**Background**

A fashion label wants women's sunglasses in the oversized butterfly style: two large lenses that widen toward the outer corners of the brow. They sell in clothing shops to people who want good eye protection at a low price. They are put on with one hand, left in hot cars and carried in handbags.

**Goals**

- Each lens shows at least 50 mm wide and 45 mm high.
- Tint of filter category 3, ultraviolet blocked to 400 nm, sold to ISO 12312-1.
- Fit heads 140 to 150 mm wide, pressing behind each ear with no more than 2 N.
- Rest on a nose about 20 mm wide, whose sides spread about 25° toward the face and 20° downward. The ears lie about 100 mm behind that point.
- The temples stay where they are put and move with no more than 0.5 N at the tip, through 3,000 openings.

**Constraints**

- 100,000 pairs a year, one model.
- Factory cost of no more than €2.50 a pair, without the case.
- No more than 40 g.
- Folded, they go into the label's existing case, 160 × 70 × 50 mm inside.
- A 5 N sideways pull at one temple's tip leaves no damage.
- No loss of shape or loose lens after a day at 80 °C on a dashboard.
- The maker is an eyewear and small-goods factory with a toolroom, sheet cutting and milling, wire forming, horizontal and vertical injection presses, ultrasonic welding, tumbling, plating, coating, pad printing and hand assembly. It buys resins, sheet, lens blanks, hinges, fasteners and packaging from the trade.

**Design reasoning**

**What the head and the hand ask**

Two loads matter. In wear, the head spreads the temples and they press back, with 2 N as the limit. In handling, someone pulls one temple's tip sideways with 5 N. The tip is about 129 mm behind the hinge, and the temple levers on a stop only a few millimetres from the pivot, so the hinge sees many times the pull. That case sizes the hinge, its anchors and the temple. The case limits the folded depth, and 40 g limits the lenses.

**How much the front may curve**

I set the openings at about 56 × 54 mm, with 21 mm between them for the nose. That takes 133 mm, and 6 mm of rim on each side brings the front to 145 mm.

A strongly wrapped front shuts out most side light. On a base 6 curve, about 88 mm in radius, the face falls back 37 mm at its outer edge. With both temples folded behind it, the pair would be some 57 mm deep, and the case has 50. A base 2 curve packs flat but leaves the sides 12 mm more open. Base 4, at 130 mm, falls back 22 mm and folds to about 42 mm deep.

**One resin for front, temples and lenses**

Acetate cut from sheet is the traditional frame. It takes minutes of milling per front, and it softens near dashboard temperatures. Polycarbonate holds its shape well above 80 °C, moulds in one shot and stretches enough to take a lens. Front and temples are black polycarbonate, tumbled and lacquered.

Glass lenses fail on mass. A lens of about 2,600 mm² and 1.8 mm thick weighs 5.6 g in polycarbonate and 12 g in glass; two in glass would take the pair from 32 to about 45 g. Brown-dyed polycarbonate with an ultraviolet absorber it is, hard coated because the bare resin scratches. The two faces share one centre, at radii of 129 and 127.2 mm, which leaves about −0.04 dioptre, practically no power.

**Holding the lens without glue or screws**

Glue needs curing time and can smear. A split rim needs a closing screw on each side. Both cost money on 200,000 lenses a year. Instead, each rim has a V groove of 110°, 0.6 mm deep, and the lens has a matching edge. A V of that depth is 1.7 mm wide, so a 1.8 mm lens just carries it.

The lens goes in from the front. The groove stands square to the curved lens, so in the direction of fitting the front lip overlaps the ridge by only about 0.45 mm. The rim stretches by 2π × 0.45 = 2.8 mm on about 183 mm, or 1.5 percent. Toward the eye a V alone would not do: a hard enough push from the front would wedge the rim open and drive the lens at the eye. A square ledge therefore stands 0.1 mm behind the lens and reaches 0.8 mm into the opening. It has no slope to open the rim, which would have to grow by 2π × 0.8 = 5 mm, or 2.7 percent, to let the lens past.

The lens is 0.05 mm oversize nearly all round, which keeps it from rattling. That is 0.3 mm on a 185 mm groove, and leaves about 4 MPa in the rim.

**A metal hinge in a plastic frame**

The stop is the temple's flat butt against the rear face of the end piece, and its outer edge lies 4 mm from the pivot. The overload therefore pulls the hinge with 5 × 129 / 4 = 160 N.

A hinge moulded in the frame's own plastic would be cheapest. But a 3 mm barrel, 1.2 mm high with a 1.45 mm hole, has 1.9 mm² to carry that pull: 86 MPa, above the resin's yield of 62. A sprung hinge is strong but adds a spring and slide on each side, and the temples already flex enough. The cost aim settles it: a plain three-barrel metal hinge for moulding in, with a stock fork and a leaf made to order.

The M1.4 screw carries 160 N on two sections of 0.98 mm², or 82 MPa. It has 2 mm of length in the tapped barrel, about six threads. A riveted pin would be cheaper but could not be tightened after wear. The screw can, and a locking patch stops it backing out.

The patch does not take up wear, and the fork hardly does: at the 55 N that gives the friction, its upper ear bends by only some 0.003 mm. So a spring washer, 0.2 mm thick and dished by 0.05 mm, lies between leaf and fork, and the leaf is 1 mm thick in a slot of 1.2 mm. Beside the screw the leaf keeps 1.55 mm², or 103 MPa under the 160 N. The gap for the washer is held to between 0.2 and 0.22 mm, where I estimate that it presses with 64 to 38 N. After 0.02 mm of wear the loosest hinge would still have 13 N, or 6 N mm of friction, and the temple's own weight asks for under 3.

The fork's T-shaped foot sits in the end piece. Its two undercut shoulders give 7 mm² of bearing, about 25 MPa in the plastic once their edges are rounded.

The leaf is held by plastic that runs through three holes. With two, that plastic would be at 36 MPa in shear, which is all the resin can take (0.58 × 62 = 36). The third brings it down to 36 × 2/3 = 24 MPa and makes the leaf 2.5 mm longer.

**Temples as springs**

The inner faces stand 137 mm apart at the roots. They run straight for 15 mm, then curve inward at a 400 mm radius, and are 123 mm apart 90 mm behind the butts. A 150 mm head spreads each by nearly 14 mm. I estimate that temple and front together give 0.1 N per millimetre, so the press is about 1.4 N.

The temple is 3.5 mm thick and tapers from 12 mm high at the root to 4.6 mm just before the ear bend. There the overload gives 5 N × 59 mm over a section modulus of about 7.5 mm³, or 39 MPa. At 2.5 mm thick it would be about twice that and past yield. The tips turn down behind the ears, with the bend about 104 mm behind the nose pads.

**Nose and bridge**

Pads on wire arms adjust to the nose, but add several pieces a pair. I mould fixed pads on the rims, splayed 25° and leaning 19°, about 17 mm long and 3.5 mm high. The bridge is 8 mm high and arches 1.5 mm forward.

**Getting the pieces out of their moulds**

At 100,000 pairs a year, moulds pay for every plastic piece.

The front's mould opens front to back, with 1° of draft on the outer wall. The lens grooves are undercuts. Milling them afterwards means two more cuts per front. Instead, loose steel plates shaped like lenses go into the mould with the two hinge forks, and are thumbed out of the warm rims toward the front, away from the ledges. The shallow groove makes that possible. The price is hand work on every shot.

Each lens is moulded straight to its outline, which saves edging. The mould parts on the ridge of the V, so the flanks are the draft. The gate sits by the nose, where the ridge is clipped by 0.7 mm. The flat hides behind the lips, and the gate's stub has room in the groove.

The temples are moulded over their hinge leaves, with the tool opening across the thickness. Plastic runs through the three holes in each leaf. The gate's pip is on the butt, and a 0.5 mm deep relief in the end piece clears it, so the stop still closes flat.

**Order of assembly**

1. Mould the front over the forks and plates, and push the plates out. Mould the temples over their leaves.
2. Trim, mask hinges and grooves, tumble and lacquer.
3. Press in the lenses from the front.
4. Slide each leaf into its fork, push the washer in above it from the inner side, and drive the screw from above, down a flute in the temple. Set the friction.
5. Check spread and fold, clean and pack.

**Check against the brief**

- Visible lens: met, about 53 × 51 mm inside the ledges.
- Tint, ultraviolet and ISO 12312-1: to be tested on moulded lenses.
- Press on the head: to be tested; estimated at 1.4 N on a 150 mm head and under 1 N on a 140 mm one.
- Nose and ears: shaped to the sizes given; comfort to be tested. Fixed pads will not suit every nose.
- Temple movement: to be tested. A friction of 25 N mm, which is an estimate, gives 0.2 N at the tip.
- 3,000 openings: to be tested over the full count. The patch holds the screw, and by the sum above the spring washer takes up 0.02 mm of wear; how much the barrels will wear is not known. Beyond that the screw will need resetting; if that comes within the 3,000, the need is missed, and two such washers, dished opposite ways, must replace the one, with the leaf thinned to 0.8 mm to make room.
- Cost: not costed. Bought parts, resin, press time and hand work must be added up against the €2.50 before release. The stock fork, snap-in lenses, fixed pads and lenses moulded to outline serve it; the loose groove plates, the hinge washers and a leaf made to order work against it.
- Mass: met, 32 g.
- Case: met, 145 × 61 × 42 mm folded, with the second temple lying on the first.
- 5 N pull: to be tested. The sums above leave margin; for the rims and for the plastic in the hinge leaf's holes I have only estimates, of 33 MPa and, in shear, 24 MPa.
- 80 °C: to be tested. The resin is far from softening, but the rims are under constant tension, by estimate up to 9 MPa beside the lens gate.

Two trade-offs remain. Toward the front the lenses are held by a sloping V, so a hard enough push from behind will free them. How hard is not known, and must be measured on moulded fronts. Toward the eye each lens has its square ledge, which takes a little of the view; its hold has to be tested. The temples are soft by intent, and feel so in the hand.

design.py (build123d, millimetres) builds the pieces and their assembly, and ends with product, the parts list, where each made piece names the folder of its shop programs. Its other words: bodies: what moves as one, the first standing still; joins: how the copies of a body hold; joints: a tree, each at 0 in the pose drawn; holds_by: the pair that keeps a setting, or hand, or load; stops: copies that meet at the end of a range; order: each copy with the way it comes from, and how far; show: about six seconds of the product at work; stands: false if it is held, hung or bolted down; yearly: how many are made in a year; spec: the ratings, loads, sizes and flows of such a product.

FILE: design.py
"""Butterfly sunglasses: a moulded front, two snap-in lenses and two temples on three-barrel hinges.

Left and right are the wearer's; the left side lies at +x.
"""
import math
from functools import cache

from build123d import *

# Front: the origin is the crown of the face, level with the hinges. Outlines are (x, z), clockwise.
OUTLINE = [(0, 1.5), (8, 5), (13.5, 9.5), (29.5, 17), (43, 18.5), (59.5, 17), (65, 15.5), (68.5, 13), (72, 4),
           (72, -12), (65.5, -30), (58.5, -37), (40, -42.5), (21, -36.5), (10.5, -22), (7, -12), (6, -9.5), (0, -6.5)]
OPENING = [(44, 14), (60.5, 10), (63.5, 6.5), (65.5, -6), (65, -11.5), (58.5, -30), (54.5, -34), (40.5, -39),
           (22.5, -34), (18, -29.5), (11.5, -15), (10.5, -4.5), (13, 2.5), (16.5, 6.5), (25.5, 11)]
CURVE, RIM_DEPTH = 130, 4.5  # base 4 radius of the face, and the rim behind it
FACE_R, BACK_R, EYE_R = 1.3, 1, 0.5  # the rim's outer edges, and the rear edge of each opening
FACET = 1.2  # width of the bevel round each lens
DRAFT = 1
BRIDGE_TOP, BRIDGE_FOOT, BRIDGE_RISE, BRIDGE_ROUND, BRIDGE_BLEND = 4, 8, 1.5, 10, 3  # the bridge arches forward
BRIDGE_LEAN = 10  # the creases at its feet spread toward the brow
BUTT_Y = 28.5  # rear face of the end pieces, the temples' stop
END_X, END_SIZE, END_R, END_TAPER, END_BLEND = 65, 11, 1.5, 5, 2.5  # end pieces, before they are trimmed
PAD_X, PAD_Z, PAD_LEAN, PAD_SPLAY = 11.3, -17, 19, 25  # nose pads, flush with the rim and splayed to the nose
PAD_R, PAD_HIGH, PAD_THICK, PAD_TAPER, PAD_SUNK = 12, 3.5, 1.2, 2, 0.7  # their roots are sunk in the rim
REACH = 98  # how far the wrap's surfaces run out to the side, past the front and its mould

LENS_SET, LENS_THICK = 1, 1.8  # depth under the face, and thickness
GROOVE, BEVEL, REAR_LIP = 0.6, 110, 0.2  # V groove, square to the lens all round; its rear lip carries the ledge
LEDGE, LEDGE_THICK, LEDGE_PLAY = 0.8, 0.8, 0.1  # a square ledge behind the lens keeps a push from driving it at the eye
LENS_OVER = 0.05  # 0.3 on the circumference keeps the rim taut
GATE_FLAT = 0.7  # the ridge is clipped by the nose, behind the lips, so that the gate's stub has room in the groove
FLANK = math.tan(math.radians(BEVEL / 2))
RIDGE = LENS_SET + LENS_THICK / 2
FRONT_LIP_AT, REAR_LIP_AT = RIDGE - GROOVE * FLANK, RIDGE + (GROOVE + REAR_LIP) * FLANK

# Temples: the origin is the middle of the butt's inner edge. The side view is (y, z).
TEMPLE_X, ROOT_HIGH = 68.5, 12
TEMPLE_THICK = 3.5
TEMPLE_TOP = [(0, ROOT_HIGH / 2), (42, 4), (72, 2.3), (87, -1), (105, -9.5), (133, -25.5)]
TEMPLE_BOTTOM = [(0, -ROOT_HIGH / 2), (42, -4), (72, -2.3), (85, -5), (101, -13), (128, -31.5)]
OUTER_R, INNER_R, TIP_R = 1.5, 1, 3  # edges, and the corners of the tip
PIP_Z, PIP_D, PIP_DEEP = -4, 2.4, 0.5  # the end piece is relieved for the gate pip on the butt
RECESS_PLAY = 0.2  # round the barrels, and in the flute above them for the screw and its driver
STRAIGHT, SWEEP_R, SWEEP = 15, 400, 20  # seen from above it runs straight, then curves in toward the head
FOLD, FOLD_SECOND = 85.9, 82.1  # the tip lies on the far rim; the second temple lies on the first

# Hinges: three-barrel spectacle hinges for moulding in, with a stock fork and a leaf made to order. The origin is on the pivot, in the middle of the leaf.
# The leaf and a spring washer fill the slot; the washer presses with some 55 N, which gives 25 N mm of friction.
PIVOT_IN, PIVOT_BACK = 0.5, 2.5  # from the temple's inner face and from its butt
BARREL, LEAF_THICK, TOP_EAR, TAPPED_EAR, SLOT_FLOOR = 3, 1, 0.8, 2.1, 1.6
WASHER, WASHER_D, WASHER_BORE = 0.2, 2.8, 1.5  # dished by 0.05, and drawn pressed flat
NECK_THICK, NECK_HIGH, NECK_LONG, FOOT_HIGH, FOOT_LONG, FOOT_R = 2, 3.5, 2.2, 7, 1.8, 0.5  # the fork's anchor
TANG_LONG, TOE_WIDE, TOE_LONG, LEAF_R = 10, 1.5, 4, 0.6  # the leaf's anchor
KEY_D, KEY_X, KEY_YS = 1.2, 1.7, (3, 5.5, 8)  # holes in the tang, which the plastic runs through
THREAD, PITCH, SCREW_LONG, CLEAR = 1.4, 0.3, 4, 1.45  # spectacle screw M1.4 x 4
HEAD, HEAD_HIGH, DRIVE_WIDE, DRIVE_DEEP = 2, 0.8, 0.35, 0.4
FORK_TOP, FORK_BOTTOM = LEAF_THICK / 2 + WASHER + TOP_EAR, -LEAF_THICK / 2 - TAPPED_EAR
PIVOT_X, PIVOT_Y = TEMPLE_X - PIVOT_IN, BUTT_Y + PIVOT_BACK
LEVEL = -min(z for x, z in OUTLINE)  # the hinges' height over the floor
CENTRE = Vector(0, CURVE, 0)


def on_curve(x, z, depth):
    """The point that lies so deep under the face."""
    return Vector(x, CURVE - math.sqrt((CURVE - depth) ** 2 - x * x - z * z), z)


def depth_of(edge):
    return CURVE - (edge @ 0.5 - CENTRE).length


def grown(points, last_way, by, count):
    """Evenly spaced points (x, z), moved outward, of a smooth outline that starts toward +x and ends toward last_way."""
    curve = Edge.make_spline(points, tangents=[(1, 0), (last_way, 0)], scale=False)
    spots = [(curve @ (k / count), curve % (k / count)) for k in range(count + 1)]
    return [(p.X - by * t.Y, p.Y + by * t.X) for p, t in spots]


def lens_ring(by, depth):
    """Points of the lens outline, moved outward along the lens's own surface, at a depth under the face."""
    rays = [on_curve(x, z, REAR_LIP_AT) - CENTRE for x, z in grown(OPENING + OPENING[:1], 1, 0, 32)[:-1]]
    outward = [ray.cross(after - before).normalized() for before, ray, after in zip(rays[-1:] + rays, rays, rays[1:] + rays)]
    return [CENTRE + (ray + way * by).normalized() * (CURVE - depth) for ray, way in zip(rays, outward)]


def lens_loft(rows):
    """A solid through rings of the lens outline, which opens with draft to front and back; a row is (offset, depth)."""
    front, back = ([(p.X, y, p.Z) for p in lens_ring(by + 0.7, depth)] for (by, depth), y in ((rows[0], -25), (rows[-1], 40)))
    rings = [front, *[lens_ring(*row) for row in rows], back]
    return Solid.make_loft([Wire(Edge.make_spline(r, periodic=True, parameters=list(range(33)))) for r in rings], ruled=True)


def outer_wall():
    """The left half of the front's outline, drawn in toward the back by the draft."""
    sections = []
    for y in (-5, 40):
        points = [Vector(x, y, z) for x, z in grown(OUTLINE, -1, (BUTT_Y / 2 - y) * math.tan(math.radians(DRAFT)), 60)]
        level = Vector((points[1] - points[0]).length, 0, 0)
        edge = Edge.make_spline(points, tangents=[level, -level], parameters=list(range(len(points))), scale=False)
        sections.append(Wire([edge, Edge.make_line(points[-1], points[0])]))
    return Solid.make_loft(sections, ruled=True)


def sheet(front, back, arched=False):
    """The left half of all that lies between two depths under the face, with or without the bridge's arch."""
    with BuildPart() as part:
        with BuildSketch(Plane(CENTRE).rotated((-45, 0, 0))) as plan:
            with BuildLine():
                ends = []
                for depth in (front, back):
                    raised = depth - BRIDGE_RISE * arched
                    start, top = (on_curve(x, 0, raised) - CENTRE for x in (-20, BRIDGE_TOP))
                    foot, end = (on_curve(x, 0, depth) - CENTRE for x in (BRIDGE_FOOT, REACH))
                    if arched:
                        RadiusArc(start, top, raised - CURVE)
                        Line(top, foot)
                    RadiusArc(foot if arched else start, end, depth - CURVE)
                    ends.append((start, end))
                for pair in zip(*ends):
                    Line(*pair)
            make_face()
            if arched:
                fillet(plan.vertices().group_by(Axis.X)[2], BRIDGE_BLEND)
                fillet(plan.vertices().group_by(Axis.X)[1], BRIDGE_ROUND)
        revolve(axis=Axis(CENTRE, (1, 0, 0)), revolution_arc=90)
    return part.part.rotate(Axis.Y, BRIDGE_LEAN * arched).split(Plane.YZ)


def end_piece():
    """A tapered boss on the back of the outer rim."""
    with BuildPart() as boss:
        with BuildSketch(Plane.XZ.offset(-BUTT_Y - 6)):
            with Locations((END_X, 0)):
                RectangleRounded(END_SIZE, END_SIZE, END_R, align=(Align.MIN, Align.CENTER))
        extrude(amount=16, taper=-END_TAPER)
        add(sheet(RIDGE, 30), mode=Mode.INTERSECT)
    return boss.part


def nose_pad():
    """A segment of a disc on the back of the rim: splayed toward the nose, drafted toward the lens, round at its crest."""
    nose, lens = (PAD_THICK / 2 + PAD_R * math.tan(math.radians(angle)) for angle in (PAD_SPLAY, PAD_TAPER))
    with BuildPart() as disc:
        with BuildSketch() as section:
            Polygon((-nose, 0), (lens, 0), (PAD_THICK / 2, PAD_R), (-PAD_THICK / 2, PAD_R), align=None)
            fillet(section.vertices().group_by(Axis.Y)[-1], PAD_THICK * 0.55)
        revolve(axis=Axis.X)
    with BuildPart() as pad:
        with Locations(Location(on_curve(PAD_X, PAD_Z, RIM_DEPTH) + (0, PAD_HIGH - PAD_R, 0), (0, -PAD_LEAN, 0))):
            add(disc.part.rotate(Axis.X, 180))
        add(sheet(RIM_DEPTH - PAD_SUNK, 30), mode=Mode.INTERSECT)
    return pad.part


def lens_seat():
    """Bevel, front lip, V groove and rear lip."""
    return lens_loft([(FACET * 1.3, -FRONT_LIP_AT * 0.3), (0, FRONT_LIP_AT), (GROOVE, RIDGE), (-REAR_LIP, REAR_LIP_AT)])


def lens_ledge():
    """A square ledge round the opening, close behind the lens; its outer part is sunk in the rim."""
    at = LENS_SET + LENS_THICK + LEDGE_PLAY
    with BuildPart() as ledge:
        add(lens_loft([(GROOVE, at)]))
        add(sheet(at, at + LEDGE_THICK), mode=Mode.INTERSECT)
        add(lens_loft([(-LEDGE, at)]), mode=Mode.SUBTRACT)
    return ledge.part


@cache
def half_front():
    """The left half of the front, solid where the hinge's anchor lies."""
    with BuildPart() as half:
        add(sheet(0, RIM_DEPTH, arched=True))
        add(end_piece())
        fillet([e for e in half.edges(Select.LAST) if abs(depth_of(e) - RIM_DEPTH) < 0.01 and abs((e @ 0.5).Z) < ROOT_HIGH], END_BLEND)
        add(outer_wall(), mode=Mode.INTERSECT)
        split(bisect_by=Plane.XZ.offset(-BUTT_Y))
        wall = half.faces().filter_by(GeomType.BSPLINE).sort_by(SortBy.AREA)[-1]
        rim = [e for e in wall.edges() if (e @ 0.5).X > 0.01 and (e @ 0.5).Y < BUTT_Y - 0.01]
        fillet([e for e in rim if depth_of(e) > RIDGE], BACK_R)
        fillet([e for e in half.edges().filter_by(GeomType.BSPLINE) if (e @ 0.5).X > 0.01 and depth_of(e) < 0.01], FACE_R)
        add(lens_seat(), mode=Mode.SUBTRACT)
        fillet([e for e in half.edges(Select.NEW) if depth_of(e) > RIM_DEPTH - 0.01], EYE_R)
        add(lens_ledge())
        add(nose_pad())
        with Locations((TEMPLE_X + TEMPLE_THICK / 2, BUTT_Y, PIP_Z)):
            Cylinder(PIP_D / 2, 2 * PIP_DEEP, rotation=(90, 0, 0), mode=Mode.SUBTRACT)
    return half.part


@cache
def make_front():
    with BuildPart() as front:
        add(half_front())
        with Locations((PIVOT_X, PIVOT_Y)):
            add(make_fork(), mode=Mode.SUBTRACT)
        mirror(about=Plane.YZ)
    return front.part


@cache
def make_lens_left():
    ridge = GROOVE + LENS_OVER
    with BuildPart() as lens:
        add(lens_loft([(ridge - LENS_THICK / FLANK, RIDGE - LENS_THICK), (ridge, RIDGE), (ridge - LENS_THICK / FLANK, RIDGE + LENS_THICK)]))
        add(sheet(LENS_SET, LENS_SET + LENS_THICK), mode=Mode.INTERSECT)
        split(bisect_by=Plane.YZ.offset(lens.part.bounding_box().min.X + GATE_FLAT))
    return lens.part


def make_lens_right():
    return make_lens_left().mirror(Plane.YZ)


def temple_band(inner, outer):
    """All that lies between two distances from the temple's inner face."""
    with BuildPart() as band:
        with BuildSketch():
            with BuildLine():
                ends = []
                for x in (inner, outer):
                    Line((x, -20), (x, STRAIGHT))
                    ends.append(JernArc((x, STRAIGHT), (0, 1), SWEEP_R + x, SWEEP) @ 1)
                Line(*ends)
                Line((inner, -20), (outer, -20))
            make_face()
        extrude(amount=50, both=True)
    return band.part


@cache
def make_temple_left():
    with BuildPart() as temple:
        with BuildSketch(Plane.YZ) as side:
            with BuildLine():
                top, bottom = Spline(TEMPLE_TOP), Spline(TEMPLE_BOTTOM)
                Line(top @ 0, bottom @ 0)
                Line(top @ 1, bottom @ 1)
            make_face()
            fillet(side.vertices().sort_by(Axis.X)[-2:], TIP_R)
        extrude(amount=30, both=True)
        add(temple_band(0, TEMPLE_THICK), mode=Mode.INTERSECT)
        for way, radius in ((1, OUTER_R), (-1, INNER_R)):
            flank = [f for f in temple.faces() if f.normal_at().X * way > 0.8]
            fillet([e for f in flank for e in f.edges() if e.bounding_box().size.Y > 0.01], radius)
        with BuildSketch(Plane.XY.offset(FORK_BOTTOM - RECESS_PLAY)):
            with Locations((-PIVOT_IN, 0)):
                SlotCenterToCenter(2 * PIVOT_BACK, BARREL + 2 * RECESS_PLAY, rotation=90)
        extrude(amount=FORK_TOP - FORK_BOTTOM + 2 * RECESS_PLAY, mode=Mode.SUBTRACT)
        with Locations((-PIVOT_IN, PIVOT_BACK)):
            Cylinder(HEAD / 2 + RECESS_PLAY, ROOT_HIGH, align=(Align.CENTER, Align.CENTER, Align.MIN), mode=Mode.SUBTRACT)
            add(make_leaf(), mode=Mode.SUBTRACT)
    return temple.part


def make_temple_right():
    return make_temple_left().mirror(Plane.YZ)


@cache
def make_fork():
    """Two barrels on a T-shaped anchor."""
    with BuildPart() as fork:
        with BuildSketch(Plane.YZ.shift_origin((0, -PIVOT_BACK, (FORK_TOP + FORK_BOTTOM) / 2))) as anchor:
            Rectangle(2 * NECK_LONG, NECK_HIGH)
            with Locations((-NECK_LONG, 0)):
                Rectangle(FOOT_LONG, FOOT_HIGH, align=(Align.MAX, Align.CENTER))
            fillet(anchor.vertices(), FOOT_R * 1.2)
        extrude(amount=NECK_THICK / 2, both=True)
        fillet([e for f in fork.faces().filter_by(Axis.X) for e in f.edges()], FOOT_R)
        with BuildSketch(Plane.XY.offset(FORK_BOTTOM)):
            Circle(BARREL / 2)
            Rectangle(BARREL, PIVOT_BACK, align=(Align.CENTER, Align.MAX))
        extrude(amount=FORK_TOP - FORK_BOTTOM)
        with Locations((0, 0, WASHER / 2)):
            Box(BARREL, 2 * SLOT_FLOOR, LEAF_THICK + WASHER, mode=Mode.SUBTRACT)
        Hole(THREAD / 2)  # M1.4 in the lower barrel
        Cylinder(CLEAR / 2, FORK_TOP, align=(Align.CENTER, Align.CENTER, Align.MIN), mode=Mode.SUBTRACT)
    return fork.part


@cache
def make_leaf():
    """One barrel on a wide, pierced tang that shows on the temple's inner face, and a toe that is buried in it."""
    r, far = BARREL / 2, PIVOT_IN + (TEMPLE_THICK + TOE_WIDE) / 2
    near, end = far - TOE_WIDE, TANG_LONG + TOE_LONG
    with BuildPart() as leaf:
        with BuildSketch():
            with BuildLine():
                tang = FilletPolyline((0, -r), (far, -r), (far, end), (near, end), (near, TANG_LONG), (0, TANG_LONG), (0, r), radius=LEAF_R)
                ThreePointArc(tang @ 0, (-r, 0), tang @ 1)
            make_face()
        extrude(amount=LEAF_THICK / 2, both=True)
        Hole(CLEAR / 2)
        with Locations([(KEY_X, y) for y in KEY_YS]):
            Hole(KEY_D / 2)
    return leaf.part


def make_washer():
    with BuildPart() as washer:
        Cylinder(WASHER_D / 2, WASHER, align=(Align.CENTER, Align.CENTER, Align.MIN))
        Hole(WASHER_BORE / 2)
    return washer.part


def make_screw():
    with BuildPart() as screw:
        Cylinder(HEAD / 2, HEAD_HIGH, align=(Align.CENTER, Align.CENTER, Align.MIN))
        fillet(screw.edges().group_by(Axis.Z)[-1], HEAD_HIGH * 0.35)
        with Locations((0, 0, HEAD_HIGH)):
            Box(2 * HEAD, DRIVE_WIDE, 2 * DRIVE_DEEP, mode=Mode.SUBTRACT)
        Cylinder(THREAD / 2, SCREW_LONG, align=(Align.CENTER, Align.CENTER, Align.MAX))
        chamfer(screw.edges().group_by(Axis.Z)[0], PITCH * 0.6)
    return screw.part


if __name__ == "__main__":
    up = Location((0, 0, LEVEL))
    pivots = [up * Location((x, PIVOT_Y, 0)) for x in (PIVOT_X, -PIVOT_X)]
    fork, leaf, washer, screw = make_fork(), make_leaf(), make_washer(), make_screw()
    assembly = Compound(children=[
        up * make_front(),  # Front-1
        up * make_lens_left(),  # Left lens-1
        up * make_lens_right(),  # Right lens-1
        up * Location((TEMPLE_X, BUTT_Y, 0)) * make_temple_left(),  # Left temple-1
        up * Location((-TEMPLE_X, BUTT_Y, 0)) * make_temple_right(),  # Right temple-1
        *[pivot * fork for pivot in pivots],  # Hinge fork
        pivots[0] * leaf,  # Hinge leaf-1
        pivots[1] * Rot(0, 180, 0) * leaf,  # Hinge leaf-2
        *[pivot * Location((0, 0, LEAF_THICK / 2)) * washer for pivot in pivots],  # Hinge washer
        *[pivot * Location((0, 0, FORK_TOP)) * screw for pivot in pivots],  # Hinge screw
    ])

SIDES = [("Left", 1, 1), ("Right", 2, -1)]  # name, number of its copies, sign of x
product = {
    "name": "Butterfly sunglasses",
    "yearly": 100000,
    "pieces": {
        "Front": {"folder": "front", "material": "PC", "finish": "#0b0b0b gloss plastic"},
        "Left lens": {"folder": "lens_left", "material": "PC", "finish": "#6b3d22 clear"},
        "Right lens": {"folder": "lens_right", "material": "PC", "finish": "#6b3d22 clear"},
        "Left temple": {"folder": "temple_left", "material": "PC", "finish": "#0b0b0b gloss plastic"},
        "Right temple": {"folder": "temple_right", "material": "PC", "finish": "#0b0b0b gloss plastic"},
        "Hinge fork": {"bought": "spectacle hinge 3 mm for moulding in, front half, two barrels, tapped M1.4",
                       "material": "stainless steel 316", "finish": "stainless steel", "grams": 0.5,
                       "threads": [{"male": False, "d": THREAD, "pitch": PITCH, "from": [0, 0, -LEAF_THICK / 2], "to": [0, 0, FORK_BOTTOM]}]},
        "Hinge leaf": {"bought": "spectacle hinge 3 mm for moulding in, temple half, one barrel, made to order 1 mm thick with three holes, plated nickel-free",
                       "material": "nickel silver", "finish": "nickel silver", "grams": 0.3},
        "Hinge washer": {"bought": "dished spring washer 1.5 x 2.8 x 0.2, spring-hard stainless",
                         "material": "stainless steel 304", "finish": "stainless steel", "grams": 0.01},
        # A nylon patch locks the screw's thread; it is not drawn
        "Hinge screw": {"bought": "spectacle screw M1.4 x 4, head 2, slotted, stainless, with locking patch",
                        "material": "stainless steel 304", "finish": "stainless steel", "grams": 0.05,
                        "threads": [{"male": True, "d": THREAD, "pitch": PITCH, "from": [0, 0, 0], "to": [0, 0, -SCREW_LONG]}]},
    },
    "bodies": {"front": ["Front-1"], **{f"{side} temple": [f"{side} temple-1", f"Hinge leaf-{n}"] for side, n, _ in SIDES}},
    "joins": [
        *[[f"{side} lens-1", "Front-1", "snap"] for side, _, _ in SIDES],
        *[["Front-1", f"Hinge fork-{n}", "overmould"] for _, n, _ in SIDES],
        *[[f"{side} temple-1", f"Hinge leaf-{n}", "overmould"] for side, n, _ in SIDES],
    ],
    # Either temple folds to FOLD if it is the first; the other then stops on it at FOLD_SECOND
    "joints": [{"name": f"{side} fold", "type": "hinge", "on": "front", "moves": f"{side} temple",
                "at": [sign * PIVOT_X, PIVOT_Y, LEVEL], "axis": [0, 0, sign], "range": [0, FOLD],
                "holds_by": [f"Hinge fork-{n}", f"Hinge leaf-{n}"]} for side, n, sign in SIDES],
    "stops": [{"joint": f"{side} fold", "at": at, "between": [f"{side} temple-1", "Front-1"]} for side, _, _ in SIDES for at in (0, FOLD)],
    "order": [
        {"put": ["Hinge fork-1", "Hinge fork-2"]},
        {"put": ["Front-1"], "from": [0, -1, 0], "travel": 15},  # moulded round the forks, not pushed on
        {"put": ["Left lens-1", "Right lens-1"], "from": [0, -1, 0], "travel": 30},  # one edge first, then thumbed home
        # Each temple is moulded round its leaf, not pushed on
        *[step for side, n, sign in SIDES for step in (
            {"group": f"{side} arm", "steps": [{"put": [f"Hinge leaf-{n}"]}, {"put": [f"{side} temple-1"], "from": [sign, 0, 0], "travel": 10}]},
            {"put": [f"@{side} arm"], "from": [0, 1, 0], "travel": 15},
            {"put": [f"Hinge washer-{n}"], "from": [-sign, 0, 0], "travel": 15})],
        {"put": ["Hinge screw-1", "Hinge screw-2"], "from": [0, 0, 1], "travel": 20},
    ],
    "show": [
        {"move": {"Left fold": FOLD}, "seconds": 1.5},
        {"move": {"Right fold": FOLD_SECOND}, "seconds": 1.5},
        {"move": {"Right fold": 0}, "seconds": 1.5},
        {"move": {"Left fold": 0}, "seconds": 1.5},
    ],
    "stands": False,
    "spec": {"size": [145, None, 61], "grams": 32,
             "loads": [{"on": f"{side} temple-1", "newtons": 1.5, "way": [sign, 0, 0],  # a wide head spreads each temple by about 14
                        "at": [sign * (TEMPLE_X - 7), BUTT_Y + 90, LEVEL]} for side, _, sign in SIDES]},
}
